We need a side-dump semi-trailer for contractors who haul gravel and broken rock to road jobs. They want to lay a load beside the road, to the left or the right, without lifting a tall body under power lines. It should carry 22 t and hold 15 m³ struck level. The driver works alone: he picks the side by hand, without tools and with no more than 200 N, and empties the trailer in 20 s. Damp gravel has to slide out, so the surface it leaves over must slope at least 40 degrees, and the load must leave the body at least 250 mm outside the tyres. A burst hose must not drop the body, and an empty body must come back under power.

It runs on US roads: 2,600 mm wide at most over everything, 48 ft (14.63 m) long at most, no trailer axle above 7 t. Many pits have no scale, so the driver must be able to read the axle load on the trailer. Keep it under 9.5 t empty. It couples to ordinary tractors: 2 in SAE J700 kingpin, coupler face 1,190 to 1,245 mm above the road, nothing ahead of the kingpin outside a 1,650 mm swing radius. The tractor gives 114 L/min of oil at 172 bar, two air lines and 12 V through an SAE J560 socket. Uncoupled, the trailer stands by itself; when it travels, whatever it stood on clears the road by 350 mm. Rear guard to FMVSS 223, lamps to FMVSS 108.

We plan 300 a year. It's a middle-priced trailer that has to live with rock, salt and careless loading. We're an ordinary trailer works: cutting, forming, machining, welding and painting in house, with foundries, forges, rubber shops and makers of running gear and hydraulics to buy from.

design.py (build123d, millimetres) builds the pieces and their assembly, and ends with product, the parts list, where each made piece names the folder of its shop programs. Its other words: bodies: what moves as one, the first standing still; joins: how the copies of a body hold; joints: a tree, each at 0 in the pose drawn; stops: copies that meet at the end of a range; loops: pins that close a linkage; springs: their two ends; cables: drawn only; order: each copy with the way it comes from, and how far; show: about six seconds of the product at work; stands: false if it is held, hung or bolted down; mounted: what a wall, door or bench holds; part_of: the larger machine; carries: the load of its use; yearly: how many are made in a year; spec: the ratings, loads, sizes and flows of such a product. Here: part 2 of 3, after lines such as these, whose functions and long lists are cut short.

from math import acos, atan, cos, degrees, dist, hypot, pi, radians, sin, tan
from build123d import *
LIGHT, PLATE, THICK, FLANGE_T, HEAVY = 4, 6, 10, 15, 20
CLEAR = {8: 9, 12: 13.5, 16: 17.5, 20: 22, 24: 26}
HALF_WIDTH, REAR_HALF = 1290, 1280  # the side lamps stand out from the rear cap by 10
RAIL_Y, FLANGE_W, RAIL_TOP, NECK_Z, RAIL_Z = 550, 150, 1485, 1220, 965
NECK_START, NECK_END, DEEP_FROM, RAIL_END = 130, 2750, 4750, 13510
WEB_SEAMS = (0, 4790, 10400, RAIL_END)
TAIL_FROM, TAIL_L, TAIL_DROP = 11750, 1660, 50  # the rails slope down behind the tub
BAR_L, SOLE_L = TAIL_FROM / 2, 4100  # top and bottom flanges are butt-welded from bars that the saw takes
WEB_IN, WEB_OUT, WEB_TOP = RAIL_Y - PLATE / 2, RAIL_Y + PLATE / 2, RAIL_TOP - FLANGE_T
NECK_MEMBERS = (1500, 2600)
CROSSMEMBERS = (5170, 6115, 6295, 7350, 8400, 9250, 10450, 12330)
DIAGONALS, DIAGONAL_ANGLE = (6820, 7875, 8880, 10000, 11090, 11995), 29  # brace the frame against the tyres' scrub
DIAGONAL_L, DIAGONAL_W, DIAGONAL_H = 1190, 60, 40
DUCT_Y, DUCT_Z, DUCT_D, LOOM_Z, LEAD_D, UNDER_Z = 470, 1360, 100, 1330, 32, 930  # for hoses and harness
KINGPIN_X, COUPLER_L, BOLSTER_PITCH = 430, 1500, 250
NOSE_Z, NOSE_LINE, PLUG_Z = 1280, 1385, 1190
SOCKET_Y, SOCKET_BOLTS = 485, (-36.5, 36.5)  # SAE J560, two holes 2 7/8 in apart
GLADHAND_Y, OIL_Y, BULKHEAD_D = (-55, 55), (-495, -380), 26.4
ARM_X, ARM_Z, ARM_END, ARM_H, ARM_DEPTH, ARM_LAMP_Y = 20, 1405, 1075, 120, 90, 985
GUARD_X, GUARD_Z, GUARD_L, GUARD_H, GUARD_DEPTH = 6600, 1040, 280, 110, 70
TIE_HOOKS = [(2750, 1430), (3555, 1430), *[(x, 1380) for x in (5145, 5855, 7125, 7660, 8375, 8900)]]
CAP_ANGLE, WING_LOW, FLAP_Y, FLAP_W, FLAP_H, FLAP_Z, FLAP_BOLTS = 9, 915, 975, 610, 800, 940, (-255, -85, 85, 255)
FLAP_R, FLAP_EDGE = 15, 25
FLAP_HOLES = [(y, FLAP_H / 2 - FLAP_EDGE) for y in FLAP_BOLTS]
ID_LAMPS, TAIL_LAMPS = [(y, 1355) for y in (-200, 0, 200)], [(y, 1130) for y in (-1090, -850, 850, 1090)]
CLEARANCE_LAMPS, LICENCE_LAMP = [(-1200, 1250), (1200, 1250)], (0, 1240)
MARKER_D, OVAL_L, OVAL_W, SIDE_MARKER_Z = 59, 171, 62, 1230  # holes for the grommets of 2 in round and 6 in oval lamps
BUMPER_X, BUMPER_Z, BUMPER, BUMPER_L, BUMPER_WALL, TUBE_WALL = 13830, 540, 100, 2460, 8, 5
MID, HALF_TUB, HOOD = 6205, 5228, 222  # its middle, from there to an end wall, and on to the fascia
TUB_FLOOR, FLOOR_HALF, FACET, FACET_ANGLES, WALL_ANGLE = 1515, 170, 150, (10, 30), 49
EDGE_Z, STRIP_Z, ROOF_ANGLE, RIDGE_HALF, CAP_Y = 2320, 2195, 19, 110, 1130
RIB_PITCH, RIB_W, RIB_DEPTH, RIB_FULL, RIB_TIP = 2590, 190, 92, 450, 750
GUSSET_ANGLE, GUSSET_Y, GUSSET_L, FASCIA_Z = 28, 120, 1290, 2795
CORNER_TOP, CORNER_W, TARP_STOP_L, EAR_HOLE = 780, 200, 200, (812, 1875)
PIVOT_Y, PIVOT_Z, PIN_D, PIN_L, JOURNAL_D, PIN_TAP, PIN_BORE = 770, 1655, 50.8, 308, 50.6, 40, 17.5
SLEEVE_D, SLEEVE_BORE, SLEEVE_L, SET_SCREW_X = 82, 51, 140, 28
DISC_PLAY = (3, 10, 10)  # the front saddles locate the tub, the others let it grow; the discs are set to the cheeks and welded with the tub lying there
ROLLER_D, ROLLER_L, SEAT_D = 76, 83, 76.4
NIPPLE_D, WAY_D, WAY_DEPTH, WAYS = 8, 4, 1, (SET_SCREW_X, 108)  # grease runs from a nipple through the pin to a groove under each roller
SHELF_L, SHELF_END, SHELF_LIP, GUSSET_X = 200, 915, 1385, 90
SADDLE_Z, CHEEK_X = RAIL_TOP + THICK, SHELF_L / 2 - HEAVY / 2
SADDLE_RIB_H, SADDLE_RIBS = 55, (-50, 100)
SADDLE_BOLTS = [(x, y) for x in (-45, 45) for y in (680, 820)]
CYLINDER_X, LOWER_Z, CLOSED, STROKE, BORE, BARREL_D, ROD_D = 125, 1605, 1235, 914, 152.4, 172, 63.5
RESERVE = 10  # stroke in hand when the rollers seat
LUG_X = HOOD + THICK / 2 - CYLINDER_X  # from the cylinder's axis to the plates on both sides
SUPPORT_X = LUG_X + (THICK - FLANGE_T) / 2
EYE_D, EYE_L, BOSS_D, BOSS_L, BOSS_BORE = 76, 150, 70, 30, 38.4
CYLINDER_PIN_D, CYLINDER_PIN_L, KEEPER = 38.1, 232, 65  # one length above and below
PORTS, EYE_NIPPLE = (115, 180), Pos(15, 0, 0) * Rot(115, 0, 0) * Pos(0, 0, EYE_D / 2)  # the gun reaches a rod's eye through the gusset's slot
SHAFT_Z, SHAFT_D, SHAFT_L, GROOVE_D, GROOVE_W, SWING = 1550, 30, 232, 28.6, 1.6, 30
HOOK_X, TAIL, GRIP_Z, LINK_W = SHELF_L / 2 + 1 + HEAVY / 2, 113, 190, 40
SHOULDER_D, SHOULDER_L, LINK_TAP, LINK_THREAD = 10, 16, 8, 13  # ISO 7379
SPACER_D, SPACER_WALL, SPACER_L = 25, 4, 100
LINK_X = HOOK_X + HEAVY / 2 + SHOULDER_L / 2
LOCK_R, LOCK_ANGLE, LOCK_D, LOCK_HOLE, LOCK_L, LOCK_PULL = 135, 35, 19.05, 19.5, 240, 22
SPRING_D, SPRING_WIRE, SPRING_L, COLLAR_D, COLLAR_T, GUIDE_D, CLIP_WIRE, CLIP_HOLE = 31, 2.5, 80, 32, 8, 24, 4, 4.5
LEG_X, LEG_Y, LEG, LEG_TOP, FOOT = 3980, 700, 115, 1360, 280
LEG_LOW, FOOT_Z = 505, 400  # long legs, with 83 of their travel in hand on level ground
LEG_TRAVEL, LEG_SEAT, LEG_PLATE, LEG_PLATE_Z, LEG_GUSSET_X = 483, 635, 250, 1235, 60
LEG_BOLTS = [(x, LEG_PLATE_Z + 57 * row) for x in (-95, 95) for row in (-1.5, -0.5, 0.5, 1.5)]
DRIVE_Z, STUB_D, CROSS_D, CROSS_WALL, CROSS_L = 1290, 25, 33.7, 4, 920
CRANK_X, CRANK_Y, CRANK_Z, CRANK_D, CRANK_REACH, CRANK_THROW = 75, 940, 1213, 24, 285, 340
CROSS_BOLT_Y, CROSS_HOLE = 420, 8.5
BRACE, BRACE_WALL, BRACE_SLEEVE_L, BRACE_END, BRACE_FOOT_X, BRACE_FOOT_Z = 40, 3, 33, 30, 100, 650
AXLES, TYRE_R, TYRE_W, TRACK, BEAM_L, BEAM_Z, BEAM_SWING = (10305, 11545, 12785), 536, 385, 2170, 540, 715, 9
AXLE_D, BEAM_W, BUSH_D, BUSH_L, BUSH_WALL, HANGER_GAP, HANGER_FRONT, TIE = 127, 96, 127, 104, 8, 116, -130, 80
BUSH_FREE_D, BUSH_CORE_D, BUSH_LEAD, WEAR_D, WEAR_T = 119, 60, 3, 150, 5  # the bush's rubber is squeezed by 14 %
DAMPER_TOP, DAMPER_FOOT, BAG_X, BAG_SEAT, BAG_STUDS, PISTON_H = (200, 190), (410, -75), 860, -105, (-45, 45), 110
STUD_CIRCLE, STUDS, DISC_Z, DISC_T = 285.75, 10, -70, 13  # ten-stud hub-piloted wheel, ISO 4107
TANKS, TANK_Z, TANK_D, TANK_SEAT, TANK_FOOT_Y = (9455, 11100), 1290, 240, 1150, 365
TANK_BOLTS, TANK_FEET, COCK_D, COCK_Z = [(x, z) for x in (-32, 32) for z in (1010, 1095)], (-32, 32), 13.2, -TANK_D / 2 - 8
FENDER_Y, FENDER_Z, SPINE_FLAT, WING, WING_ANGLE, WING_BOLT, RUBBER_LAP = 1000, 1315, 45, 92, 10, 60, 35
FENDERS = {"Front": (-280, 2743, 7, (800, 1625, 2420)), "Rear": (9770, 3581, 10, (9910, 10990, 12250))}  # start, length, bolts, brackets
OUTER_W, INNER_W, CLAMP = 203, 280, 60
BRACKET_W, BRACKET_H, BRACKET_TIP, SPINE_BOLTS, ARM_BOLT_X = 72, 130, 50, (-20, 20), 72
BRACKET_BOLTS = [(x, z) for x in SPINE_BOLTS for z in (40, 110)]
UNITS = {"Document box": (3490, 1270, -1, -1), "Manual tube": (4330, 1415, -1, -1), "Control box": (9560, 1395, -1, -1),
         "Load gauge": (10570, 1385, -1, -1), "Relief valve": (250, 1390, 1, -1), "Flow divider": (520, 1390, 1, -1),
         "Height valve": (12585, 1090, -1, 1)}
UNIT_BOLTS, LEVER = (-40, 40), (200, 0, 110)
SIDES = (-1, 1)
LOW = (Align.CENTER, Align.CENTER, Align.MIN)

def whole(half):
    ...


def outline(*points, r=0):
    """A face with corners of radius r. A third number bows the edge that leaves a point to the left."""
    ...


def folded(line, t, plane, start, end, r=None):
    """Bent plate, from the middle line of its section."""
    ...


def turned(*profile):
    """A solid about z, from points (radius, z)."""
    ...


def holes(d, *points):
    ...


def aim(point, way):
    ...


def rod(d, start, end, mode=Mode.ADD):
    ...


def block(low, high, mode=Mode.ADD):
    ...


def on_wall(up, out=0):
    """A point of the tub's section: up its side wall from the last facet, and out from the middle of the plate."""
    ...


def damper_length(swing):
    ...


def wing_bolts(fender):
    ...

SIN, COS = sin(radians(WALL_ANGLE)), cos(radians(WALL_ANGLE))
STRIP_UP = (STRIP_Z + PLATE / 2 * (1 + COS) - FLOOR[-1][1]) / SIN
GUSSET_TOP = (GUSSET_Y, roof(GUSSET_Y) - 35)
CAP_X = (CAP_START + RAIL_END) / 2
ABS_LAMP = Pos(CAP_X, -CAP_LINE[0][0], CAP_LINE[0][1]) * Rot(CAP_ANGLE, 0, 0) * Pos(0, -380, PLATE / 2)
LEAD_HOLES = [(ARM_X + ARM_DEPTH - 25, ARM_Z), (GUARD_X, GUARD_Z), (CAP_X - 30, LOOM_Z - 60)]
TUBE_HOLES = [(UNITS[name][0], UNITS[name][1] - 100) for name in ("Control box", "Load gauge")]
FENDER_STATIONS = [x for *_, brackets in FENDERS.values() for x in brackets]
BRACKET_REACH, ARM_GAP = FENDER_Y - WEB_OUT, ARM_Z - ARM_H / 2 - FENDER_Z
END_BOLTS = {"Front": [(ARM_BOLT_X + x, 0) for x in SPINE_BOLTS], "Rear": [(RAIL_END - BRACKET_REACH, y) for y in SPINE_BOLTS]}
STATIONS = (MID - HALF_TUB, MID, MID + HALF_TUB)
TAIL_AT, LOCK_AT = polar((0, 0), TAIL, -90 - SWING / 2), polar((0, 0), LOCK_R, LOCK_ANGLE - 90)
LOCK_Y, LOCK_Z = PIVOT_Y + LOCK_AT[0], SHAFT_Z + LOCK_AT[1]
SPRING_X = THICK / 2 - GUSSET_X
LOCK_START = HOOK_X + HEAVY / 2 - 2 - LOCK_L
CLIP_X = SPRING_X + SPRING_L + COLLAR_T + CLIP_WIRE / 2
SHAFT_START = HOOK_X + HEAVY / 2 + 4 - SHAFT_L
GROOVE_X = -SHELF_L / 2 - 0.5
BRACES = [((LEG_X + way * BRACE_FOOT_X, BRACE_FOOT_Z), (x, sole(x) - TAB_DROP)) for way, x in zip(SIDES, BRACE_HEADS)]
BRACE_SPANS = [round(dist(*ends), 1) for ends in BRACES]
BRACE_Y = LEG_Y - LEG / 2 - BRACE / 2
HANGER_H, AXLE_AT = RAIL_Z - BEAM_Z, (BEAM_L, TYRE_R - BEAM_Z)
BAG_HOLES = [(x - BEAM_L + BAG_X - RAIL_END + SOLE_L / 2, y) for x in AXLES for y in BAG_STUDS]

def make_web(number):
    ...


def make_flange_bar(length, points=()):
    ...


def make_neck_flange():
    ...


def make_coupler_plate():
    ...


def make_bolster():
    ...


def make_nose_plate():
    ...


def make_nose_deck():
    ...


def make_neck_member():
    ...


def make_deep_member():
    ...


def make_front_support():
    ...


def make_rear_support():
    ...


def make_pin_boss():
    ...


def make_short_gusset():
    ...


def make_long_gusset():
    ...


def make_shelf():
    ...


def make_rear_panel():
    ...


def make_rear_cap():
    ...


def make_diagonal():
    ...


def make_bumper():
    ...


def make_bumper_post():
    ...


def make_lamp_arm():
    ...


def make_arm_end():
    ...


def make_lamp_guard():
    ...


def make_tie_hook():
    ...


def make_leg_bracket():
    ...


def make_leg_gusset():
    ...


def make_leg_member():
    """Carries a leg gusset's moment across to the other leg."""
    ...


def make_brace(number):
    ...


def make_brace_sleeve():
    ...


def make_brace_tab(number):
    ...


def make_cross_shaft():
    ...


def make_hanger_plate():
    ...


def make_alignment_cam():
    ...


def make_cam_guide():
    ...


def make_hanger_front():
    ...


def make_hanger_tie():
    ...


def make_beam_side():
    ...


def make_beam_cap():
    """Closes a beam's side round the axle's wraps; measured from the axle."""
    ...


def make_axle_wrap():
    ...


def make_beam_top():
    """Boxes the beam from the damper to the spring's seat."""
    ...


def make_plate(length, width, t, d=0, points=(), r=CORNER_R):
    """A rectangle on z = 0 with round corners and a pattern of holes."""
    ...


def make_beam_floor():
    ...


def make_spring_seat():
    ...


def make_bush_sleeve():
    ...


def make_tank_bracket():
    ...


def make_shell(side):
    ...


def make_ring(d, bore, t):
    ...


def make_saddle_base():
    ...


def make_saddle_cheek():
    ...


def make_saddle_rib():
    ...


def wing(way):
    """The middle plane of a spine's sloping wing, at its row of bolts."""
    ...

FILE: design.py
def make_rubber(fender, width):
    start, length, *_ = FENDERS[fender]
    with BuildPart() as rubber:
        with BuildSketch():
            with Locations((0, -RUBBER_LAP)):
                Rectangle(length, width, align=Align.MIN)
            holes(CLEAR[8], *[(x, 0) for x in wing_bolts(fender)])
            if (fender, width) == ("Rear", INNER_W):
                with Locations((STATIONS[-1] - start, width - RUBBER_LAP)):
                    RectangleRounded(SHELF_L + 30, 180, 15, mode=Mode.SUBTRACT)  # clears the saddle's gussets
        extrude(amount=PLATE / 2, both=True)
    return rubber.part


def make_clamp_washer():
    return make_plate(CLAMP, CLAMP, LIGHT, CLEAR[8], [(0, 0)])


def make_mud_flap():
    return make_plate(FLAP_W, FLAP_H, PLATE, CLEAR[8], FLAP_HOLES, FLAP_R)


def make_flap_strap():
    return make_plate(FLAP_W, 2 * FLAP_EDGE, LIGHT, CLEAR[8], [(y, 0) for y in FLAP_BOLTS])


# ---- Bought parts, modelled simply

HEXAGON = {8: (13, 5.3, 6.8, 9.2), 12: (18, 7.5, 10.8, 14.4), 16: (24, 10), 20: (30, 12.5)}  # flats, head, nut, lock nut
FLANGED = {16: (24, 15, 20, 34.5, 2), 20: (30, 17, 25, 43, 2.5), 24: (36, 21, 29, 50, 3)}  # flats, head, lock nut, flange, pitch


def make_hexagon(flats, height, bore=0):
    with BuildPart() as hexagon:
        with BuildSketch():
            RegularPolygon(flats / 2, 6, major_radius=False)
            if bore:
                holes(bore, (0, 0))
        extrude(amount=height)
    return hexagon.part


def make_bolt(d, length):
    with BuildPart() as bolt:
        add(make_hexagon(*HEXAGON[d][:2]))
        rod(d, (0, 0, 0), (0, 0, -length))
    return bolt.part


def make_nut(d):
    flats, _, height, insert = HEXAGON[d]
    with BuildPart() as nut:
        add(make_hexagon(flats, height, d))
        add(make_ring(0.85 * flats, d, insert))
    return nut.part


def make_flange_bolt(d, length):
    flats, head, _, flange, _ = FLANGED[d]
    with BuildPart() as bolt:
        add(make_hexagon(flats, head))
        rod(flange, (0, 0, 0), (0, 0, 3))
        rod(d, (0, 0, 0), (0, 0, -length))
    return bolt.part


def make_flange_nut(d):
    flats, _, height, flange, _ = FLANGED[d]
    with BuildPart() as nut:
        add(make_hexagon(flats, height, d))
        add(make_ring(flange, d, 3))
    return nut.part


def make_grease_nipple():
    with BuildPart() as nipple:  # DIN 71412 A
        add(turned((0, -5.5), (3.4, -5.5), (NIPPLE_D / 2, -4.9), (NIPPLE_D / 2, 3), (3, 3), (2.45, 4.4), (2.45, 5.8), (3.25, 6.8), (3.25, 7.9), (1.6, 10.5), (1, 10.5), (1, 10), (0, 10)))
        add(make_hexagon(9, 3), rotation=(0, 0, 30))
        rod(2.5, (0, 0, -5.5), (0, 0, 3), Mode.SUBTRACT)
        with Locations((0, 0, 9.6)):
            Sphere(0.9)  # the ball that closes it
    return nipple.part


def make_set_screw():
    with BuildPart() as screw:
        rod(16, (0, 0, 0), (0, 0, -20))
        with Locations((0, 0, -7.8)):
            add(make_hexagon(8, 7.8), mode=Mode.SUBTRACT)
    return screw.part


def make_shoulder_screw():
    with BuildPart() as screw:
        rod(16, (0, 0, SHOULDER_L), (0, 0, SHOULDER_L + 7))
        rod(SHOULDER_D, (0, 0, 0), (0, 0, SHOULDER_L))
        rod(LINK_TAP, (0, 0, 0), (0, 0, -LINK_THREAD))
        with Locations((0, 0, SHOULDER_L + 3)):
            add(make_hexagon(5, 4), mode=Mode.SUBTRACT)
    return screw.part


def make_circlip():
    with BuildPart() as ring:
        with BuildSketch():
            with Locations((0, 0.7)):
                Circle(GROOVE_D / 2 + 2.8)
            with Locations((0, -GROOVE_D / 2 - 2)):
                Rectangle(12, 6)
                Rectangle(4.2, 12, mode=Mode.SUBTRACT)
            holes(GROOVE_D, (0, 0))
        extrude(amount=1.5)
    return ring.part


def make_hairpin():
    grip = (LOCK_D + CLIP_WIRE) / 2 + 0.05
    with BuildPart() as clip:
        with BuildLine() as wire:
            Line((35, 0), (-30, 0))
            loop = JernArc((-30, 0), (-1, 0), grip / 2, -180)
            Line(loop @ 1, (20, grip))
        with BuildSketch(Plane.YZ.offset(35)):
            Circle(CLIP_WIRE / 2)
        sweep(path=wire.line)
    return clip.part


def make_kingpin():  # SAE J700
    return turned((0, 12), (100, 12), (100, 0), (36.5, 0), (36.5, -THICK - 33), (25.4, -THICK - 36), (25.4, -THICK - 70), (35.7, -THICK - 70), (35.7, -THICK - 84), (0, -THICK - 84))


def eye_nipple(z, depth):
    return tuple((Pos(0, 0, z) * EYE_NIPPLE * Pos(0, 0, -depth)).position)


def eye_bore(z):
    rod(BOSS_BORE, (-EYE_L, 0, z), (EYE_L, 0, z), Mode.SUBTRACT)
    rod(NIPPLE_D, eye_nipple(z, -1), eye_nipple(z, EYE_D / 2), Mode.SUBTRACT)


def make_barrel():
    base, gland, top, tube = 88, 178 + STROKE, CLOSED - 63, BARREL_D / 2 + 12
    with BuildPart() as barrel:
        add(turned((0, 48), (BARREL_D / 2, 48), (BARREL_D / 2, top - 45), (90, top - 45), (90, top), (ROD_D / 2 + 0.1, top), (ROD_D / 2 + 0.1, gland),
                   (BORE / 2, gland), (BORE / 2, base), (0, base)))
        rod(EYE_D, (-EYE_L / 2, 0, 0), (EYE_L / 2, 0, 0))
        block((-60, -30, 0), (60, 30, 50))
        rod(28, (tube, 0, PORTS[1]), (tube, 0, gland))  # the drop tube
        rod(42, (BORE / 2 + 2, 0, gland), (tube + 24, 0, gland))
        block((BORE / 2 + 2, -28, PORTS[0] - 28), (tube + 24, 28, PORTS[1] + 28))  # counterbalance valves: they brake the tub past centre, and hold it if a hose bursts
        eye_bore(0)
    return barrel.part


def make_piston_rod():
    with BuildPart() as piston:
        add(turned((0, 88), (BORE / 2 - 0.1, 88), (BORE / 2 - 0.1, 178), (ROD_D / 2, 178), (ROD_D / 2, CLOSED), (0, CLOSED)))
        rod(EYE_D, (-EYE_L / 2, 0, CLOSED), (EYE_L / 2, 0, CLOSED))
        eye_bore(CLOSED)
    return piston.part


def square(side, low, high, mode=Mode.ADD):
    block((-side / 2, LEG_Y - side / 2, low), (side / 2, LEG_Y + side / 2, high), mode)

def make_leg_housing(gearbox):
    inner, outer = LEG_Y - LEG / 2, LEG_Y + LEG / 2
    with BuildPart() as leg:
        square(LEG, LEG_LOW, LEG_TOP)
        square(LEG + 10, LEG_TOP - 20, LEG_TOP)
        square(LEG + 12, LEG_LOW, LEG_LOW + 35)
        block((-LEG_PLATE / 2, LEG_SEAT, LEG_PLATE_Z - 115), (LEG_PLATE / 2, inner, LEG_PLATE_Z + 115))
        block((-BRACE_FOOT_X - 30, inner, BRACE_FOOT_Z - 30), (BRACE_FOOT_X + 30, inner + THICK, BRACE_FOOT_Z + 30))
        square(104, 680, 710 + LEG_TRAVEL, Mode.SUBTRACT)
        square(96.5, LEG_LOW, 680, Mode.SUBTRACT)
        for x, z in (*LEG_BOLTS, (-BRACE_FOOT_X, BRACE_FOOT_Z), (BRACE_FOOT_X, BRACE_FOOT_Z)):
            rod(CLEAR[16], (x, LEG_SEAT, z), (x, outer, z), Mode.SUBTRACT)
        if gearbox:
            with BuildSketch(Plane.XZ.offset(-outer)):
                add(outline((-98, CRANK_Z + 15, -115), (112, CRANK_Z + 15), (55, DRIVE_Z + 35, -32), (-55, DRIVE_Z + 35)))
            extrude(amount=-70)
            fillet(leg.faces().sort_by(Axis.Y)[-1].edges(), 20)
            rod(60, (CRANK_X, outer, CRANK_Z), (CRANK_X, outer + 85, CRANK_Z))
            rod(STUB_D + 0.2, (CRANK_X, outer + 1.8, CRANK_Z), (CRANK_X, CRANK_Y, CRANK_Z), Mode.SUBTRACT)
            rod(50.2, (CRANK_X, outer + 9.8, CRANK_Z), (CRANK_X, outer + 30.2, CRANK_Z), Mode.SUBTRACT)
        rod(STUB_D + 0.2, (0, LEG_SEAT, DRIVE_Z), (0, LEG_Y + 30, DRIVE_Z), Mode.SUBTRACT)
        rod(50.2, (0, LEG_Y - 20.2, DRIVE_Z), (0, LEG_Y + 0.2, DRIVE_Z), Mode.SUBTRACT)
    return leg.part


def make_leg_foot():
    with BuildPart() as foot:
        with BuildSketch(Plane((0, LEG_Y, FOOT_Z))):
            Rectangle(FOOT, FOOT)
        extrude(amount=8)
        for plane in (Plane.XZ.offset(-LEG_Y), Plane((0, LEG_Y, 0), (0, 1, 0), (1, 0, 0))):
            with BuildSketch(plane):
                Polygon(*whole([(FOOT / 2 - 5, FOOT_Z + 8), (LEG / 2, FOOT_Z + 65)]), align=None)
            extrude(amount=4, both=True)
        square(LEG, FOOT_Z, LEG_LOW - 10)
        square(96, FOOT_Z, 710 + LEG_TRAVEL)
        square(103.5, 680 + LEG_TRAVEL, 710 + LEG_TRAVEL)
        square(86, FOOT_Z + 20, 670 + LEG_TRAVEL, Mode.SUBTRACT)
    return foot.part

def make_leg_shaft(start, end, collar, bolt):
    with BuildPart() as shaft:
        rod(STUB_D, (0, start, 0), (0, end, 0))
        rod(50, (0, collar, 0), (0, collar + 20, 0))
        rod(CROSS_HOLE, (-STUB_D, bolt, 0), (STUB_D, bolt, 0), Mode.SUBTRACT)
    return shaft.part


def make_crank():
    with BuildPart() as crank:  # hangs folded
        with BuildLine() as path:
            FilletPolyline((0, 0, -35), (0, 0, -CRANK_REACH), (0, CRANK_THROW, -CRANK_REACH), (0, CRANK_THROW, -CRANK_REACH - 135), radius=45)
        with BuildSketch(Plane.XY.offset(-35)):
            Circle(CRANK_D / 2)
        sweep(path=path.line)
        block((-19, -14, -42), (19, 14, 14))
        block((-13, -14, -25), (13, 14, 14), Mode.SUBTRACT)
        rod(CROSS_HOLE, (-19, 0, 0), (19, 0, 0), Mode.SUBTRACT)
    return crank.part


def make_crank_hanger():
    """The folded crank lies in it by its weight, and is lifted out over its lip."""
    back, low = (LEG + LIGHT) / 2, CRANK_Z - CRANK_REACH - (CRANK_D + LIGHT) / 2
    lip = 2 * CRANK_X - back
    return folded([(back, low + 100), (back, low), (lip, low), (lip, low + 45)], LIGHT, Plane.XZ, -20, 20)


def make_axle():
    face = TRACK / 2 + DISC_Z
    with BuildPart() as axle:  # with its cam brakes
        rod(AXLE_D, (0, 0, 0), (0, face - 155, 0))
        rod(80, (0, 0, 0), (0, face + 80, 0))
        rod(100, (0, face + 50, 0), (0, face + 80, 0))
        rod(420, (0, face - 285, 0), (0, face - 270, 0))
        rod(38, (-145, 200, -55), (-145, face - 280, -55))
        block((-175, 205, -85), (-30, 255, 40))
        rod(190, (-410, 230, 0), (-165, 230, 0))
        rod(210, (-290, 230, 0), (-265, 230, 0))
        mirror(about=Plane.XZ)
        rod(AXLE_D - 30, (0, -850, 0), (0, 850, 0), Mode.SUBTRACT)
    return axle.part


def make_hub():
    """With its brake drum and studs; z is outward from the face that the wheel lies on."""
    with BuildPart() as hub:
        add(turned((0, 115), (55, 115), (72, 95), (80, 35), (110, 25), (110, 0), (170, 0), (170, -30), (222, -75), (222, -265), (208, -265), (208, -80),
                   (150, -35), (75, -45), (75, -154.8), (40.1, -154.8), (40.1, 49.8), (50.2, 49.8), (50.2, 82), (0, 82)))
        with PolarLocations(STUD_CIRCLE / 2, STUDS):
            Cylinder(11, 50, align=LOW)
    return hub.part


def make_wheel():
    with BuildPart() as wheel:
        add(turned((110.4, DISC_Z), (185, DISC_Z), (240, -100), (258, -100), (258, -110), (278, -130), (278, -161), (299, -161), (299, -149), (286, -149),
                   (286, -125), (266, -105), (266, 0), (286, 25), (286, 149), (299, 149), (299, 161), (278, 161), (278, 28), (258, 3), (258, -86), (243, -86),
                   (188, DISC_Z + DISC_T), (110.4, DISC_Z + DISC_T)))
        with PolarLocations(STUD_CIRCLE / 2, STUDS):
            Hole(13)
        with PolarLocations(216, STUDS, 180 / STUDS):
            Hole(19)
    return wheel.part


def make_tyre():
    side = TYRE_W / 2
    with BuildPart() as tyre:
        with BuildSketch(Plane.XZ):
            add(outline((TYRE_R, 0), (TYRE_R, 150, -6), (TYRE_R - 22, 176, -3), (440, side, -10), (300, 150), (299, 149), (286, 149), (286, 125, 22), (490, 150), (500, 0)))
            with Locations((TYRE_R, 32), (TYRE_R, 96)):
                Rectangle(28, 14, mode=Mode.SUBTRACT)
            holes(10, (440, side))  # the ring on the sidewall
            mirror(about=Plane.XZ)
        revolve(axis=Axis.Z)
    return tyre.part


def make_wheel_nut():
    with BuildPart() as nut:
        add(make_hexagon(33, 27, 22))
        add(make_ring(45, 22, 6))
    return nut.part


def make_bush():
    """Drawn free; it is pressed into its sleeve through a funnel."""
    rubber, end, core, r = BUSH_L / 2 - BUSH_LEAD, HANGER_GAP / 2 - 0.25, BUSH_CORE_D / 2, BUSH_FREE_D / 2
    return turned((12.15, -end), (core, -end), (core, -rubber), (r, -rubber), (r, rubber), (core, rubber), (core, end), (12.15, end))


def make_damper_tube():
    low, high = (damper_length(way * BEAM_SWING) - damper_length(0) + 120 for way in (1, -1))
    with BuildPart() as tube:
        add(turned((0, 15), (28, 35), (28, 215), (10.1, 215), (10.1, high + 25), (22, high + 25), (22, low), (0, low)))
        rod(48, (0, THICK + 0.25 - BEAM_W / 2, 0), (0, BEAM_W / 2 - THICK - 0.25, 0))
        rod(20.3, (0, -BEAM_W, 0), (0, BEAM_W, 0), Mode.SUBTRACT)
    return tube.part


def make_damper_rod():
    top = damper_length(0)
    with BuildPart() as piston:
        add(turned((0, 120), (21.9, 120), (21.9, 145), (10, 145), (10, top - 45), (31, top - 45), (31, 170), (34, 170), (34, top - 35), (0, top - 15)))
        rod(48, (0, 0.25 - HANGER_GAP / 2, top), (0, HANGER_GAP / 2 - 0.25, top))
        rod(20.3, (0, -HANGER_GAP, top), (0, HANGER_GAP, top), Mode.SUBTRACT)
    return piston.part


def make_bag_piston():
    return turned((6, 0), (95, 0), (100, PISTON_H), (0, PISTON_H), (0, 26), (6, 26))


def make_air_spring():
    with BuildPart() as bag:
        with BuildSketch(Plane.XZ):
            high = HANGER_H - THICK - BAG_SEAT - PISTON_H
            add(outline((80, 0), (105, 0, -12), (138, 45), (138, high - 45, -12), (105, high), (80, high), (130, high - 50), (130, 50)))
        revolve(axis=Axis.Z)
    return bag.part


def make_bag_cap():
    with BuildPart() as cap:
        rod(230, (0, 0, 0), (0, 0, -THICK))
        for y in BAG_STUDS:
            rod(12, (0, y, 0), (0, y, 35))
    return cap.part


def make_air_tank():
    with BuildPart() as tank:
        rod(TANK_D, (0, -430, 0), (0, 430, 0))
        fillet(tank.edges().filter_by(GeomType.CIRCLE), 45)
        rod(50, (0, 0, 0), (TANK_D / 2 + 25, 0, 0))
        rod(BULKHEAD_D, (TANK_D / 2 + 3, 0, 0), (TANK_D, 0, 0), Mode.SUBTRACT)
        rod(30, (0, 0, 0), (0, 0, COCK_Z))
        rod(COCK_D, (0, 0, COCK_Z), (0, 0, COCK_Z + 14), Mode.SUBTRACT)
        for side in SIDES:
            block((-50, side * TANK_FOOT_Y - 20, TANK_SEAT - TANK_Z), (50, side * TANK_FOOT_Y + 20, -100))
            for x in TANK_FEET:
                rod(12, (x, side * TANK_FOOT_Y, TANK_SEAT - TANK_Z), (x, side * TANK_FOOT_Y, TANK_SEAT - TANK_Z + 30), Mode.SUBTRACT)
    return tank.part


def make_tank_valve(size):
    with BuildPart() as valve:
        rod(BULKHEAD_D, (0, 0, -18), (0, 0, 10))
        block((-size / 2, -size / 2, 10), (size / 2, size / 2, size))
    return valve.part


def make_drain_cock():
    with BuildPart() as cock:
        add(make_hexagon(17, 12))
        rod(COCK_D, (0, 0, -10), (0, 0, 26))
        block((-18, -2, 26), (18, 2, 34))
    return cock.part


def make_unit(length, height, depth, r, turn=0):
    """A box on z = 0 with two tapped holes in its back."""
    with BuildPart() as unit:
        with BuildSketch():
            RectangleRounded(length, height, r, rotation=turn)
        extrude(amount=depth)
        with Locations(*[(x, 0, 0) for x in UNIT_BOLTS]):
            Hole(4, 18)
    return unit.part


def make_manual_tube():
    with BuildPart() as tube:
        add(make_unit(130, 40, 26, 5))
        rod(84, (-200, 0, 64), (200, 0, 64))
        rod(98, (-200, 0, 64), (-140, 0, 64))
    return tube.part


def make_load_gauge():
    with BuildPart() as gauge:
        add(make_unit(260, 130, 50, 8))
        rod(95, (20, 0, 50), (20, 0, 75))
        rod(40, (-85, 0, 50), (-85, 0, 85))
    return gauge.part


def make_height_valve():
    with BuildPart() as valve:
        add(make_unit(110, 70, LEVER[2] + 10, 10))
        rod(10, (0, 0, LEVER[2]), LEVER)
    return valve.part


def make_grommet(hole, t, wall, lip):
    r, z = hole / 2, t / 2
    return turned((r - wall, -z - wall), (r + lip, -z - wall), (r + lip, -z), (r, -z), (r, z), (r + lip, z), (r + lip, z + wall), (r - wall, z + wall))


def make_lamp(length, width):
    """In its rubber grommet, which is 1 larger than the hole; the panel's face is z = 0."""
    with BuildPart() as lamp:
        for grow, height in ((1, -25), (16, 5), (-6, 10)):
            with BuildSketch():
                SlotOverall(length + grow, width + grow) if length > width else Circle((width + grow) / 2)
            extrude(amount=height)
        fillet(lamp.faces().sort_by(Axis.Z)[-1].edges(), 4)
    return lamp.part


def make_licence_lamp():
    with BuildPart() as lamp:  # its hood throws the light down on the plate
        add(make_lamp(MARKER_D, MARKER_D))
        rod(MARKER_D, (0, 0, 0), (0, 0, 35))
    return lamp.part


def make_socket():
    with BuildPart() as socket:  # SAE J560
        with BuildSketch():
            SlotOverall(98, 66)
            holes(CLEAR[8], *[(x, 0) for x in SOCKET_BOLTS])
        extrude(amount=PLATE)
        rod(49, (0, 0, -45), (0, 0, 30))
        rod(54, (0, 0, 30), (0, 0, 40))
    return socket.part


def make_coupler(gladhand):
    with BuildPart() as coupler:
        add(make_hexagon(36, 12))
        rod(BULKHEAD_D, (0, 0, -35), (0, 0, 45))
        if gladhand:  # SAE J318
            rod(62, (0, -14, 70), (0, 14, 70))
        else:  # ISO 7241, 3/4 in
            rod(46, (0, 0, 25), (0, 0, 65))
    return coupler.part


# ---- Where the copies stand; the driver's side comes first

def across(*xs):
    """On both sides of the frame, with +y outboard."""
    return [Pos(x, 0, 0) * Rot(0, 0, 90 - 90 * side) for x in xs for side in SIDES]


def on(places, *offsets):
    return [place * offset for place in places for offset in offsets]


def nuts(bolts, grip):
    return on(bolts, Pos(0, 0, -grip) * FLIP)


def latch(x, y=-LOCK_Y, z=LOCK_Z, toward=(0, 0, -1)):
    """At both latches, x outward from the pivots, with the piece's z outward."""
    return [Plane((MID + way * (HALF_TUB + x), y, z), toward, (way, 0, 0)).location for way in SIDES]


def hooks(x, *points):
    """Along the axis of a point (y, z) of the hooks, closed on the driver's side and open on the other."""
    return [aim((at * Pos(0, *point)).position + Vector(way * (x - HOOK_X), 0, 0), (way, 0, 0))
            for way, *pair in zip(SIDES, LOCK_HOOKS, OPEN_HOOKS) for at in pair for point in points]


FLIP, TO_X, TO_Y = Rot(180, 0, 0), Rot(0, 90, 0), Rot(-90, 0, 0)
HERE, RAILS, TURNED = [Location()], [Pos(0, side * RAIL_Y, 0) for side in SIDES], Rot(0, 0, 180)
ENDS = [Pos(STATIONS[0], 0, 0) * TURNED, Pos(STATIONS[-1], 0, 0)]
BRACKETS = across(*STATIONS)
PIVOTS = on(BRACKETS, Pos(0, PIVOT_Y, PIVOT_Z))
PIN_ENDS = on(PIVOTS, TO_X * FLIP, TO_X)
CYLINDERS = on(ENDS, Pos(CYLINDER_X, 0, LOWER_Z))
EYES = on(CYLINDERS, TO_X, Pos(0, 0, CLOSED + RESERVE) * Rot(90, 0, 0) * TO_X)
KEEPERS = on(EYES, Pos(0, 0, LUG_X + THICK / 2))
LOCK_HOOKS = [Pos(MID + way * (HALF_TUB + HOOK_X), -PIVOT_Y, SHAFT_Z) * TURNED for way in SIDES]
OPEN_HOOKS = [Pos(MID + way * (HALF_TUB + HOOK_X), PIVOT_Y, SHAFT_Z) * Rot(SWING, 0, 0) for way in SIDES]
GRIPS = latch(HOOK_X + HEAVY / 2, -PIVOT_Y, SHAFT_Z + GRIP_Z, (0, -1, 0))
LEGS = across(LEG_X)
BEAMS = [Pos(x - BEAM_L, side * RAIL_Y, BEAM_Z) for x in AXLES for side in SIDES]
DAMPERS = on(BEAMS, Plane((DAMPER_FOOT[0], 0, DAMPER_FOOT[1]), z_dir=(DAMPER_TOP[0] - DAMPER_FOOT[0], 0, DAMPER_TOP[1] - DAMPER_FOOT[1]),
                          x_dir=(DAMPER_TOP[1] - DAMPER_FOOT[1], 0, DAMPER_FOOT[0] - DAMPER_TOP[0])).location)
WHEELS = on(across(*AXLES), Pos(0, TRACK / 2, TYRE_R) * TO_Y)
TANK_BRACKETS = across(*TANKS)
HANGER_FACES = [beam * Rot(0, 0, turn) * Rot(90, 0, 0) * Pos(0, 0, HANGER_GAP / 2 + THICK) for beam in BEAMS for turn in (0, 180)]
FENDER_BRACKETS = [*on(across(*FENDER_STATIONS), Pos(0, WEB_OUT, FENDER_Z)),  # the last two stand on the rear panel, under the spines' tails
                   *[Plane((RAIL_END, side * FENDER_Y, FENDER_Z - LIGHT), (0, -1, 0), (0, 0, -1)).location for side in SIDES]]
FENDER_SPACERS = [Pos(x, side * FENDER_Y, FENDER_Z) for side in SIDES for x, _ in END_BOLTS["Front"]]
SPINES = {name: [Pos(start, side * FENDER_Y, FENDER_Z) for side in SIDES] for name, (start, *_) in FENDERS.items()}
RUBBER_BOLTS = [spine * wing(way) * Pos(x, 0, LIGHT / 2) for name in FENDERS for spine in SPINES[name] for way in SIDES for x in wing_bolts(name)]
FLAPS = [Plane((RAIL_END, side * FLAP_Y, FLAP_Z), (0, -1, 0), (-1, 0, 0)).location for side in SIDES]
MOUNTED = {name: [Plane((x, side * RAIL_Y + way * PLATE / 2, z), (1, 0, 0), (0, way, 0)).location] for name, (x, z, side, way) in UNITS.items()}
BRACE_PLACES = [[Plane((a[0] / 2 + b[0] / 2, side * BRACE_Y, a[1] / 2 + b[1] / 2), (b[0] - a[0], 0, b[1] - a[1]), (0, side, 0)).location for side in SIDES] for a, b in BRACES]
SOCKET = [Plane((-PLATE, SOCKET_Y, NOSE_LINE), (0, 0, 1), (-1, 0, 0)).location]


def through_beams(out, x, z):
    """Bolts through the beams or hangers, with their heads so far outboard of the rail."""
    return [beam * aim((x, side * out, z), (0, side * out, 0)) for beam, side in zip(BEAMS, SIDES * 3)]


def rubbers(fender, way):
    return [spine * wing(way * side) * Pos(0, 0, -LIGHT / 2 - PLATE / 2) * Rot(90 - 90 * way * side, 0, 0) for spine, side in zip(SPINES[fender], SIDES)]


# Through bolts: thread, length, grip, and the seats of their heads
BOLTED = {
    "Saddle": (20, 55, FLANGE_T + THICK, on(BRACKETS, *[Pos(*at, SADDLE_Z + FLANGE_T) for at in SADDLE_BOLTS])),
    "Lower keeper": (16, 50, THICK + FLANGE_T, on(KEEPERS[::2], Pos(KEEPER, 0, THICK))),
    "Upper keeper": (16, 45, 2 * THICK, on(KEEPERS[1::2], Pos(KEEPER, 0, THICK))),
    "Leg": (16, 50, LEG_Y - LEG / 2 - LEG_SEAT + FLANGE_T, on(LEGS, *[Pos(x, LEG_Y - LEG / 2, z) * TO_Y for x, z in LEG_BOLTS])),
    "Brace": (16, 80, BRACE + THICK, [aim((x, side * (BRACE_Y + BRACE / 2 + out), z), (0, side, 0)) for brace in BRACES for side in SIDES for (x, z), out in zip(brace, (THICK, 0))]),
    "Shaft": (8, 50, CROSS_D, [Pos(LEG_X, side * CROSS_BOLT_Y, DRIVE_Z + CROSS_D / 2) for side in SIDES]),
    "Crank": (8, 50, 38, [aim((LEG_X - CRANK_X + 19, -CRANK_Y, CRANK_Z), (1, 0, 0))]),
    "Beam": (24, 200, HANGER_GAP + 4 * THICK, through_beams(HANGER_GAP / 2 + 2 * THICK, 0, 0)),
    "Upper damper": (20, 170, HANGER_GAP + 2 * THICK, through_beams(HANGER_GAP / 2 + THICK, *DAMPER_TOP)),
    "Lower damper": (20, 130, BEAM_W, through_beams(-BEAM_W / 2, *DAMPER_FOOT)),
    "Tank bracket": (12, 30, PLATE + LIGHT, on(TANK_BRACKETS, *[Pos(x, WEB_OUT, z) * TO_Y for x, z in TANK_BOLTS])),
    "Fender bracket": (12, 30, LIGHT + PLATE, on(FENDER_BRACKETS, *[Pos(x, LIGHT, z) * TO_Y for x, z in BRACKET_BOLTS])),
    "Spine": (12, 30, 2 * LIGHT, on(FENDER_BRACKETS, *[Pos(x, BRACKET_REACH, LIGHT) for x in SPINE_BOLTS])),
    "Arm": (12, 60, 2 * LIGHT + ARM_GAP, on(FENDER_SPACERS, Pos(0, 0, -LIGHT) * FLIP)),
    "Rubber": (8, 30, 2 * LIGHT + PLATE, RUBBER_BOLTS),
    "Flap": (8, 30, LIGHT + 2 * PLATE, on(FLAPS, *[Pos(y, 0, PLATE + LIGHT) for y in FLAP_BOLTS])),
    "Socket": (8, 30, 2 * PLATE, on(SOCKET, *[Pos(x, 0, PLATE) for x in SOCKET_BOLTS])),
}

PLACES = {
    "Coupler plate": HERE, "Kingpin": [Pos(KINGPIN_X, 0, NECK_Z)], "Neck flange": RAILS,
    "Middle flange": on(RAILS, Pos(RAIL_END - 1.5 * SOLE_L, 0, RAIL_Z)), "Rear flange": on(RAILS, Pos(RAIL_END - SOLE_L / 2, 0, RAIL_Z)),
    **{f"{name} web": on(RAILS, Pos((a + b) / 2, 0, 0)) for name, a, b in zip(("Front", "Middle", "Rear"), WEB_SEAMS, WEB_SEAMS[1:])},
    "Top flange": [Pos((i + 0.5) * BAR_L, 0, WEB_TOP) * rail for i in range(2) for rail in RAILS],
    "Tail flange": on(RAILS, Pos(TAIL_FROM, 0, WEB_TOP) * Rot(0, degrees(atan(TAIL_DROP / TAIL_L)), 0) * Pos(TAIL_L / 2, 0, 0)),
    "Bolster": [Pos(KINGPIN_X + way * BOLSTER_PITCH / 2, 0, 0) for way in SIDES],
    "Neck member": [Pos(x, 0, 0) for x in NECK_MEMBERS], "Crossmember": [Pos(x, 0, 0) for x in CROSSMEMBERS],

    "Diagonal": [Pos(x, 0, RAIL_Z + FLANGE_T + DIAGONAL_H / 2) * Rot(0, 0, 90 + SIDES[i % 2] * DIAGONAL_ANGLE) for i, x in enumerate(DIAGONALS)],
    "Front support": on(ENDS[:1], *[Pos(CYLINDER_X + way * SUPPORT_X, 0, 0) for way in SIDES]),
    "Rear support": on(ENDS[1:], *[Pos(CYLINDER_X + way * SUPPORT_X, 0, 0) for way in SIDES]),
    "Lower boss": on(EYES[::2], *[turn * Pos(0, 0, LUG_X + THICK / 2 - BOSS_L) for turn in (FLIP, Location())]),
    "Upper boss": on(EYES[1::2], *[turn * Pos(0, 0, LUG_X + THICK / 2 - BOSS_L) for turn in (FLIP, Location())]),
    "Nose plate": HERE, "Nose deck": [Pos(0, 0, RAIL_TOP)], "Rear panel": [Pos(RAIL_END, 0, 0)], "Rear cap": HERE,
    "Short gusset": on(BRACKETS[:2], Pos(-GUSSET_X, 0, 0), Pos(GUSSET_X, 0, 0)),
    "Long gusset": on(BRACKETS[2:], Pos(-GUSSET_X, 0, 0), Pos(GUSSET_X, 0, 0)), "Shelf": BRACKETS,
    "Bumper post": RAILS, "Bumper": [Pos(BUMPER_X, 0, BUMPER_Z) * Rot(0, 0, 90)],
    "Lamp arm": [Pos(0, 0, ARM_Z) * FLIP, Pos(0, 0, ARM_Z)], "Arm end": on(across(ARM_X + ARM_DEPTH / 2), Pos(0, ARM_END, ARM_Z)),
    "Lamp guard": on(across(GUARD_X), Pos(0, WEB_OUT, GUARD_Z)), "Tie hook": [Pos(x, -WEB_OUT, z) * TURNED for x, z in TIE_HOOKS],
    "Leg gusset": on(LEGS, *[Pos(way * LEG_GUSSET_X - THICK / 2, (WEB_OUT + LEG_SEAT - FLANGE_T) / 2, LEG_PLATE_Z) * TO_X * Rot(0, 0, 90) for way in SIDES]),

    "Leg member": [Pos(LEG_X + way * LEG_GUSSET_X, 0, 0) for way in SIDES], "Leg bracket": LEGS, "Front brace": BRACE_PLACES[0], "Rear brace": BRACE_PLACES[1],
    "Brace sleeve": [brace * Rot(0, 0, turn) * Pos(span / 2, 0, BRACE_WALL - BRACE / 2) for pair, span in zip(BRACE_PLACES, BRACE_SPANS) for brace in pair for turn in (0, 180)],
    "Front tab": [Pos(BRACES[0][1][0], side * (BRACE_Y - BRACE / 2 - THICK / 2), BRACES[0][1][1]) for side in SIDES],
    "Rear tab": [Pos(BRACES[1][1][0], side * (BRACE_Y - BRACE / 2 - THICK / 2), BRACES[1][1][1]) for side in SIDES],
    "Gear leg": LEGS[:1], "Plain leg": LEGS[1:], "Leg foot": LEGS, "Leg shaft": on(LEGS, Pos(0, 0, DRIVE_Z) * TO_X),
    "Crank shaft": on(LEGS[:1], Pos(CRANK_X, 0, CRANK_Z)), "Crank": [Pos(LEG_X - CRANK_X, -CRANK_Y, CRANK_Z)],
    "Crank hanger": on(LEGS[:1], Pos(0, LEG_Y, 0)), "Cross shaft": [Pos(LEG_X, 0, DRIVE_Z) * TO_X * TO_Y],
    "Hanger plate": on(BEAMS, *[Pos(0, way * (HANGER_GAP + THICK) / 2, 0) for way in SIDES]),
    "Cam guide": HANGER_FACES, "Alignment cam": HANGER_FACES, "Hanger front": on(BEAMS, Pos(HANGER_FRONT, 0, HANGER_H / 2 - 10) * TO_X),
    "Hanger tie": [Pos(x - BEAM_L + HANGER_FRONT - TIE / 2, 0, BEAM_Z + 30) * Rot(0, 0, 90) for x in AXLES],
    "Beam side": on(BEAMS, *[Pos(0, way * (BEAM_W - THICK) / 2, 0) for way in SIDES]), "Beam floor": on(BEAMS, Pos(255, 0, -135) * Rot(0, 13, 0)),
    "Beam cap": on(BEAMS, *[Pos(BEAM_L, way * (BEAM_W - THICK) / 2, AXLE_AT[1]) for way in SIDES]), "Beam top": BEAMS,
    "Axle wrap": on(BEAMS, *[Pos(BEAM_L, 0, AXLE_AT[1]) * Rot(0, 0, 90) * turn for turn in (Location(), FLIP)]),
    "Wear washer": on(HANGER_FACES, Pos(0, 0, -THICK - WEAR_T - 0.5)),
    "Spring seat": on(BEAMS, Pos(BAG_X, 0, BAG_SEAT - THICK)), "Bush sleeve": on(BEAMS, TO_Y * Pos(0, 0, -BUSH_L / 2)), "Beam bush": on(BEAMS, TO_Y),
    "Axle": [Pos(x, 0, TYRE_R) for x in AXLES], "Hub": on(WHEELS, Pos(0, 0, DISC_Z)), "Wheel": WHEELS, "Tyre": WHEELS,
    "Wheel nut": on(WHEELS, *[Rot(0, 0, 360 / STUDS * i) * Pos(STUD_CIRCLE / 2, 0, DISC_Z + DISC_T) for i in range(STUDS)]),
    "Damper tube": DAMPERS, "Damper rod": DAMPERS, "Bag piston": on(BEAMS, Pos(BAG_X, 0, BAG_SEAT)),
    "Air spring": on(BEAMS, Pos(BAG_X, 0, BAG_SEAT + PISTON_H)), "Bag cap": on(BEAMS, Pos(BAG_X, 0, HANGER_H)),
    "Bag nut": on(BEAMS, *[Pos(BAG_X, y, HANGER_H + FLANGE_T) for y in BAG_STUDS]), "Bag bolt with thread lock": on(BEAMS, Pos(BAG_X, 0, BAG_SEAT - THICK) * FLIP),
    "Tank bracket": TANK_BRACKETS, "Air tank": [Pos(x, 0, TANK_Z) for x in TANKS], "Drain cock": [Pos(x, 0, TANK_Z + COCK_Z) * FLIP for x in TANKS],
    **{name: [Pos(x + TANK_D / 2 + 25, 0, TANK_Z) * TO_X] for name, x in zip(("Protection valve", "Brake valve"), TANKS)},
    "Tank bolt with thread lock": on(TANK_BRACKETS, *[Pos(x, TANK_FOOT_Y, TANK_SEAT - LIGHT) * FLIP for x in TANK_FEET]),
    "Saddle base": on(BRACKETS, Pos(0, PIVOT_Y, SADDLE_Z)), "Saddle cheek": on(PIVOTS, Pos(-CHEEK_X, 0, 0), Pos(CHEEK_X, 0, 0)),
    "Saddle rib": on(BRACKETS, *[Pos(0, PIVOT_Y + y - THICK / 2, SADDLE_Z + FLANGE_T + SADDLE_RIB_H / 2) * TO_Y for y in SADDLE_RIBS]),
    "Right shell": across(MID), "Left shell": across(MID),
    "Edge strip": on(across(MID), *[Pos(way * (HALF_TUB + HOOD) / 2, on_wall(STRIP_UP, PLATE / 2)[0], STRIP_Z) for way in SIDES]),
    "End wall": ENDS, "Hood": ENDS, "Fascia": on(ENDS, Pos(HOOD + THICK / 2, 0, 0)), "Pin plate": on(ENDS, Pos(CYLINDER_X - LUG_X, 0, 0)),
    "Edge cap": on(ENDS, *on(across(HOOD + PLATE / 2), Pos(0, CAP_Y, 0))),
    "End gusset": on(ENDS, *[Pos(0, side * GUSSET_TOP[0], GUSSET_TOP[1]) * Rot(side * GUSSET_ANGLE, 0, 0) for side in SIDES]),
    "Pivot gusset": on(ENDS, *[Pos(0, side * PIVOT_Y, PIVOT_Z) * Rot(side * WALL_ANGLE, 0, 0) for side in SIDES]),
    "Corner plate": on(ENDS, *[Plane((-PLATE / 2, side * on_wall(CORNER_TOP, -PLATE / 2)[0], on_wall(CORNER_TOP, -PLATE / 2)[1]),
                                     (0, -side * COS, -SIN), (-1, -side * SIN, COS)).location for side in SIDES]),
    "Rib plate": [Pos(MID + i * RIB_PITCH + way * (RIB_W - PLATE) / 2, 0, 0) for i in (-1, 0, 1) for way in SIDES],
    "Rib strap": [Pos(MID + i * RIB_PITCH, 0, 0) for i in (-1, 0, 1)], "Rib core": [Pos(MID, 0, 0)], "Middle lug": on(PIVOTS[2:4], Rot(WALL_ANGLE, 0, 0)),
    "Tarp stop": [Pos(MID + i * (HALF_TUB + HOOD - TARP_STOP_L / 2 - 20), 0, 0) * TURNED for i in (-1, 0, 1)],
    "Pivot sleeve": on(PIVOTS, TO_X), "Pivot pin": on(PIVOTS, TO_X),
    "Sleeve disc": [end * Pos(0, 0, CHEEK_X - HEAVY / 2 - DISC_PLAY[i // 4] - HEAVY) for i, end in enumerate(PIN_ENDS)],
    "Set screw with thread lock": on(PIVOTS, Pos(SET_SCREW_X, 0, -PIN_D / 2 - 20) * FLIP), "Roller": on(PIN_ENDS, Pos(0, 0, PIN_L / 2 - ROLLER_L - 0.5)),
    "End washer": on(PIN_ENDS, Pos(0, 0, PIN_L / 2)), "Pivot bolt with thread lock": on(PIN_ENDS, Pos(0, 0, PIN_L / 2 + THICK)),
    "Pivot nipple": on(PIVOTS, Pos(-SET_SCREW_X, SLEEVE_D / 2, 0) * TO_Y), "Eye nipple": on(CYLINDERS, EYE_NIPPLE, Pos(0, 0, CLOSED + RESERVE) * EYE_NIPPLE),
    "Cylinder barrel": CYLINDERS, "Piston rod": on(CYLINDERS, Pos(0, 0, RESERVE)), "Pin keeper": KEEPERS, "Cylinder pin": on(KEEPERS, Pos(0, 0, THICK + 5 - CYLINDER_PIN_L)),
    "Lock hook": LOCK_HOOKS, "Plain hook": OPEN_HOOKS, "Hook shaft": hooks(SHAFT_START, (0, 0)), "Circlip": hooks(GROOVE_X - 1.55, (0, 0)),
    "Latch link": latch(LINK_X - FLANGE_T / 2, PIVOT_Y - TAIL_AT[0], SHAFT_Z + TAIL_AT[1], (0, -1, 0)), "Link screw": hooks(HOOK_X + HEAVY / 2, TAIL_AT),
    "Flag spacer": GRIPS, "Flag": on(GRIPS, Pos(0, 0, SPACER_L)), "Flag bolt with thread lock": on(GRIPS, Pos(0, 0, SPACER_L + THICK)),
    "Lock pin": latch(LOCK_START), "Lock handle": latch(SPRING_X - THICK), "Lock spring": latch(SPRING_X),
    "Lock collar": latch(SPRING_X + SPRING_L), "Hairpin": latch(CLIP_X, toward=(0, 0, 1)),
    "Fender bracket": FENDER_BRACKETS, "Bracket rib": FENDER_BRACKETS, "Fender spacer": FENDER_SPACERS, "Front spine": SPINES["Front"], "Rear spine": SPINES["Rear"],
    **{f"{name} {edge} rubber": rubbers(name, way) for name in FENDERS for edge, way in (("outer", 1), ("inner", -1))},
    "Clamp washer": nuts(RUBBER_BOLTS, LIGHT + PLATE), "Mud flap": on(FLAPS, Pos(0, FLAP_EDGE - FLAP_H / 2, 0)), "Flap strap": on(FLAPS, Pos(0, 0, PLATE)),
    **MOUNTED, "Unit bolt with thread lock": on([at for at, in MOUNTED.values()], *[Pos(x, 0, -PLATE) * FLIP for x in UNIT_BOLTS]),
    "Amber marker": [*[aim((ARM_X, side * ARM_LAMP_Y, ARM_Z), (-1, 0, 0)) for side in SIDES], *on(across(ARM_X + ARM_DEPTH / 2), Pos(0, ARM_END + LIGHT, ARM_Z) * TO_Y), ABS_LAMP],
    "Red marker": [*on(across(CAP_X), Pos(0, REAR_HALF, SIDE_MARKER_Z) * TO_Y), *[Pos(RAIL_END + PLATE, *at) * TO_X for at in ID_LAMPS + CLEARANCE_LAMPS]],
    "Licence lamp": [Pos(RAIL_END + PLATE, *LICENCE_LAMP) * TO_X],
    "Turn lamp": on(across(GUARD_X), Pos(0, WEB_OUT + GUARD_DEPTH, GUARD_Z) * TO_Y), "Tail lamp": [Pos(RAIL_END + PLATE, *at) * TO_X * Rot(0, 0, 90) for at in TAIL_LAMPS],
    "Socket": SOCKET, "Gladhand": [aim((-PLATE, y, NOSE_LINE), (-1, 0, 0)) for y in GLADHAND_Y], "Oil coupler": [aim((-PLATE, y, NOSE_LINE), (-1, 0, 0)) for y in OIL_Y],
    "Dust plug": [Pos(-25, y, PLUG_Z) for y in GLADHAND_Y], "Bulkhead nut": [Pos(0, y, NOSE_LINE) * TO_X for y in GLADHAND_Y + OIL_Y],
    **{f"{name} bolt": seats for name, (*_, seats) in BOLTED.items()}, **{f"{name} nut": nuts(seats, grip) for name, (*_, grip, seats) in BOLTED.items()},
}

PLACES["Web grommet"] = [rail * Pos(x, 0, z) * TO_Y for rail, points in zip(RAILS, (LEAD_HOLES + TUBE_HOLES, LEAD_HOLES)) for x, z in points]
DUCTED = {"Duct grommet": "Neck member, Leg member, Crossmember", "Support grommet": "Front support, Rear support"}
for grommet, members in DUCTED.items():
    PLACES[grommet] = [place * Pos(0, side * DUCT_Y, DUCT_Z) * TO_X for member in members.split(", ") for place in PLACES[member] for side in SIDES]


def placed(name, piece):
    return [place * piece for place in PLACES[name]]


def bolts(name):
    d, length, *_ = BOLTED[name]
    return placed(f"{name} bolt", (make_flange_bolt if d in FLANGED else make_bolt)(d, length))


def lock_nuts(name):
    d = BOLTED[name][0]
    return placed(f"{name} nut", (make_flange_nut if d in FLANGED else make_nut)(d))


if __name__ == "__main__":
    assembly = Compound(children=[
        *placed("Coupler plate", make_coupler_plate()),  # Coupler plate
        *placed("Kingpin", make_kingpin()),  # Kingpin
        *placed("Neck flange", make_neck_flange()),  # Neck flange
        *placed("Middle flange", make_flange_bar(SOLE_L)),  # Middle flange
        *placed("Rear flange", make_flange_bar(SOLE_L, BAG_HOLES)),  # Rear flange
        *placed("Front web", make_web(0)),  # Front web
        *placed("Middle web", make_web(1)),  # Middle web
        *placed("Rear web", make_web(2)),  # Rear web
        *placed("Top flange", make_flange_bar(BAR_L)),  # Top flange
        *placed("Tail flange", make_flange_bar(TAIL_L)),  # Tail flange
        *placed("Bolster", make_bolster()),  # Bolster
        *placed("Neck member", make_neck_member()),  # Neck member
        *placed("Crossmember", make_deep_member()),  # Crossmember
        *placed("Diagonal", make_diagonal()),  # Diagonal
        *placed("Front support", make_front_support()),  # Front support
        *placed("Rear support", make_rear_support()),  # Rear support
        *placed("Lower boss", make_pin_boss()),  # Lower boss
        *placed("Nose plate", make_nose_plate()),  # Nose plate
        *placed("Nose deck", make_nose_deck()),  # Nose deck
        *placed("Rear panel", make_rear_panel()),  # Rear panel
        *placed("Rear cap", make_rear_cap()),  # Rear cap
        *placed("Short gusset", make_short_gusset()),  # Short gusset

        *placed("Long gusset", make_long_gusset()),  # Long gusset
        *placed("Shelf", make_shelf()),  # Shelf
        *placed("Bumper post", make_bumper_post()),  # Bumper post
        *placed("Bumper", make_bumper()),  # Bumper
        *placed("Lamp arm", make_lamp_arm()),  # Lamp arm
        *placed("Arm end", make_arm_end()),  # Arm end
        *placed("Lamp guard", make_lamp_guard()),  # Lamp guard
        *placed("Tie hook", make_tie_hook()),  # Tie hook
        *placed("Leg bracket", make_leg_bracket()),  # Leg bracket
        *placed("Leg gusset", make_leg_gusset()),  # Leg gusset
        *placed("Leg member", make_leg_member()),  # Leg member
        *placed("Front tab", make_brace_tab(0)),  # Front tab
        *placed("Rear tab", make_brace_tab(1)),  # Rear tab
        *placed("Front brace", make_brace(0)),  # Front brace
        *placed("Rear brace", make_brace(1)),  # Rear brace
        *placed("Brace sleeve", make_brace_sleeve()),  # Brace sleeve
        *placed("Gear leg", make_leg_housing(True)),  # Gear leg
        *placed("Plain leg", make_leg_housing(False)),  # Plain leg
        *placed("Leg foot", make_leg_foot()),  # Leg foot
        *placed("Leg shaft", make_leg_shaft(CROSS_BOLT_Y - 25, LEG_Y + 25, LEG_Y - 20, CROSS_BOLT_Y)),  # Leg shaft
        *placed("Crank shaft", make_leg_shaft(LEG_Y + LEG / 2 + 2, CRANK_Y + 14, LEG_Y + LEG / 2 + 10, CRANK_Y)),  # Crank shaft
        *placed("Crank", make_crank()),  # Crank
        *placed("Crank hanger", make_crank_hanger()),  # Crank hanger
        *placed("Cross shaft", make_cross_shaft()),  # Cross shaft
        *placed("Hanger plate", make_hanger_plate()),  # Hanger plate
        *placed("Cam guide", make_cam_guide()),  # Cam guide
        *placed("Alignment cam", make_alignment_cam()),  # Alignment cam
        *placed("Hanger front", make_hanger_front()),  # Hanger front
        *placed("Hanger tie", make_hanger_tie()),  # Hanger tie

        *placed("Beam side", make_beam_side()),  # Beam side
        *placed("Beam cap", make_beam_cap()),  # Beam cap
        *placed("Axle wrap", make_axle_wrap()),  # Axle wrap
        *placed("Beam top", make_beam_top()),  # Beam top
        *placed("Beam floor", make_beam_floor()),  # Beam floor
        *placed("Spring seat", make_spring_seat()),  # Spring seat
        *placed("Bush sleeve", make_bush_sleeve()),  # Bush sleeve
        *placed("Beam bush", make_bush()),  # Beam bush
        *placed("Wear washer", make_ring(WEAR_D, BUSH_CORE_D + 0.5, WEAR_T)),  # Wear washer
        *placed("Axle", make_axle()),  # Axle
        *placed("Hub", make_hub()),  # Hub
        *placed("Wheel", make_wheel()),  # Wheel
        *placed("Tyre", make_tyre()),  # Tyre
        *placed("Wheel nut", make_wheel_nut()),  # Wheel nut
        *placed("Damper tube", make_damper_tube()),  # Damper tube
        *placed("Damper rod", make_damper_rod()),  # Damper rod
        *placed("Bag piston", make_bag_piston()),  # Bag piston
        *placed("Air spring", make_air_spring()),  # Air spring
        *placed("Bag cap", make_bag_cap()),  # Bag cap
        *placed("Bag nut", make_nut(12)),  # Bag nut
        *placed("Bag bolt with thread lock", make_bolt(12, 30)),  # Bag bolt with thread lock
        *placed("Tank bracket", make_tank_bracket()),  # Tank bracket
        *placed("Air tank", make_air_tank()),  # Air tank
        *placed("Drain cock", make_drain_cock()),  # Drain cock
        *placed("Tank bolt with thread lock", make_bolt(12, 30)),  # Tank bolt with thread lock
        *placed("Protection valve", make_tank_valve(50)),  # Protection valve
        *placed("Brake valve", make_tank_valve(110)),  # Brake valve
        *placed("Saddle base", make_saddle_base()),  # Saddle base
        *placed("Saddle cheek", make_saddle_cheek()),  # Saddle cheek
        *placed("Saddle rib", make_saddle_rib()),  # Saddle rib
        *placed("Right shell", make_shell(1)),  # Right shell
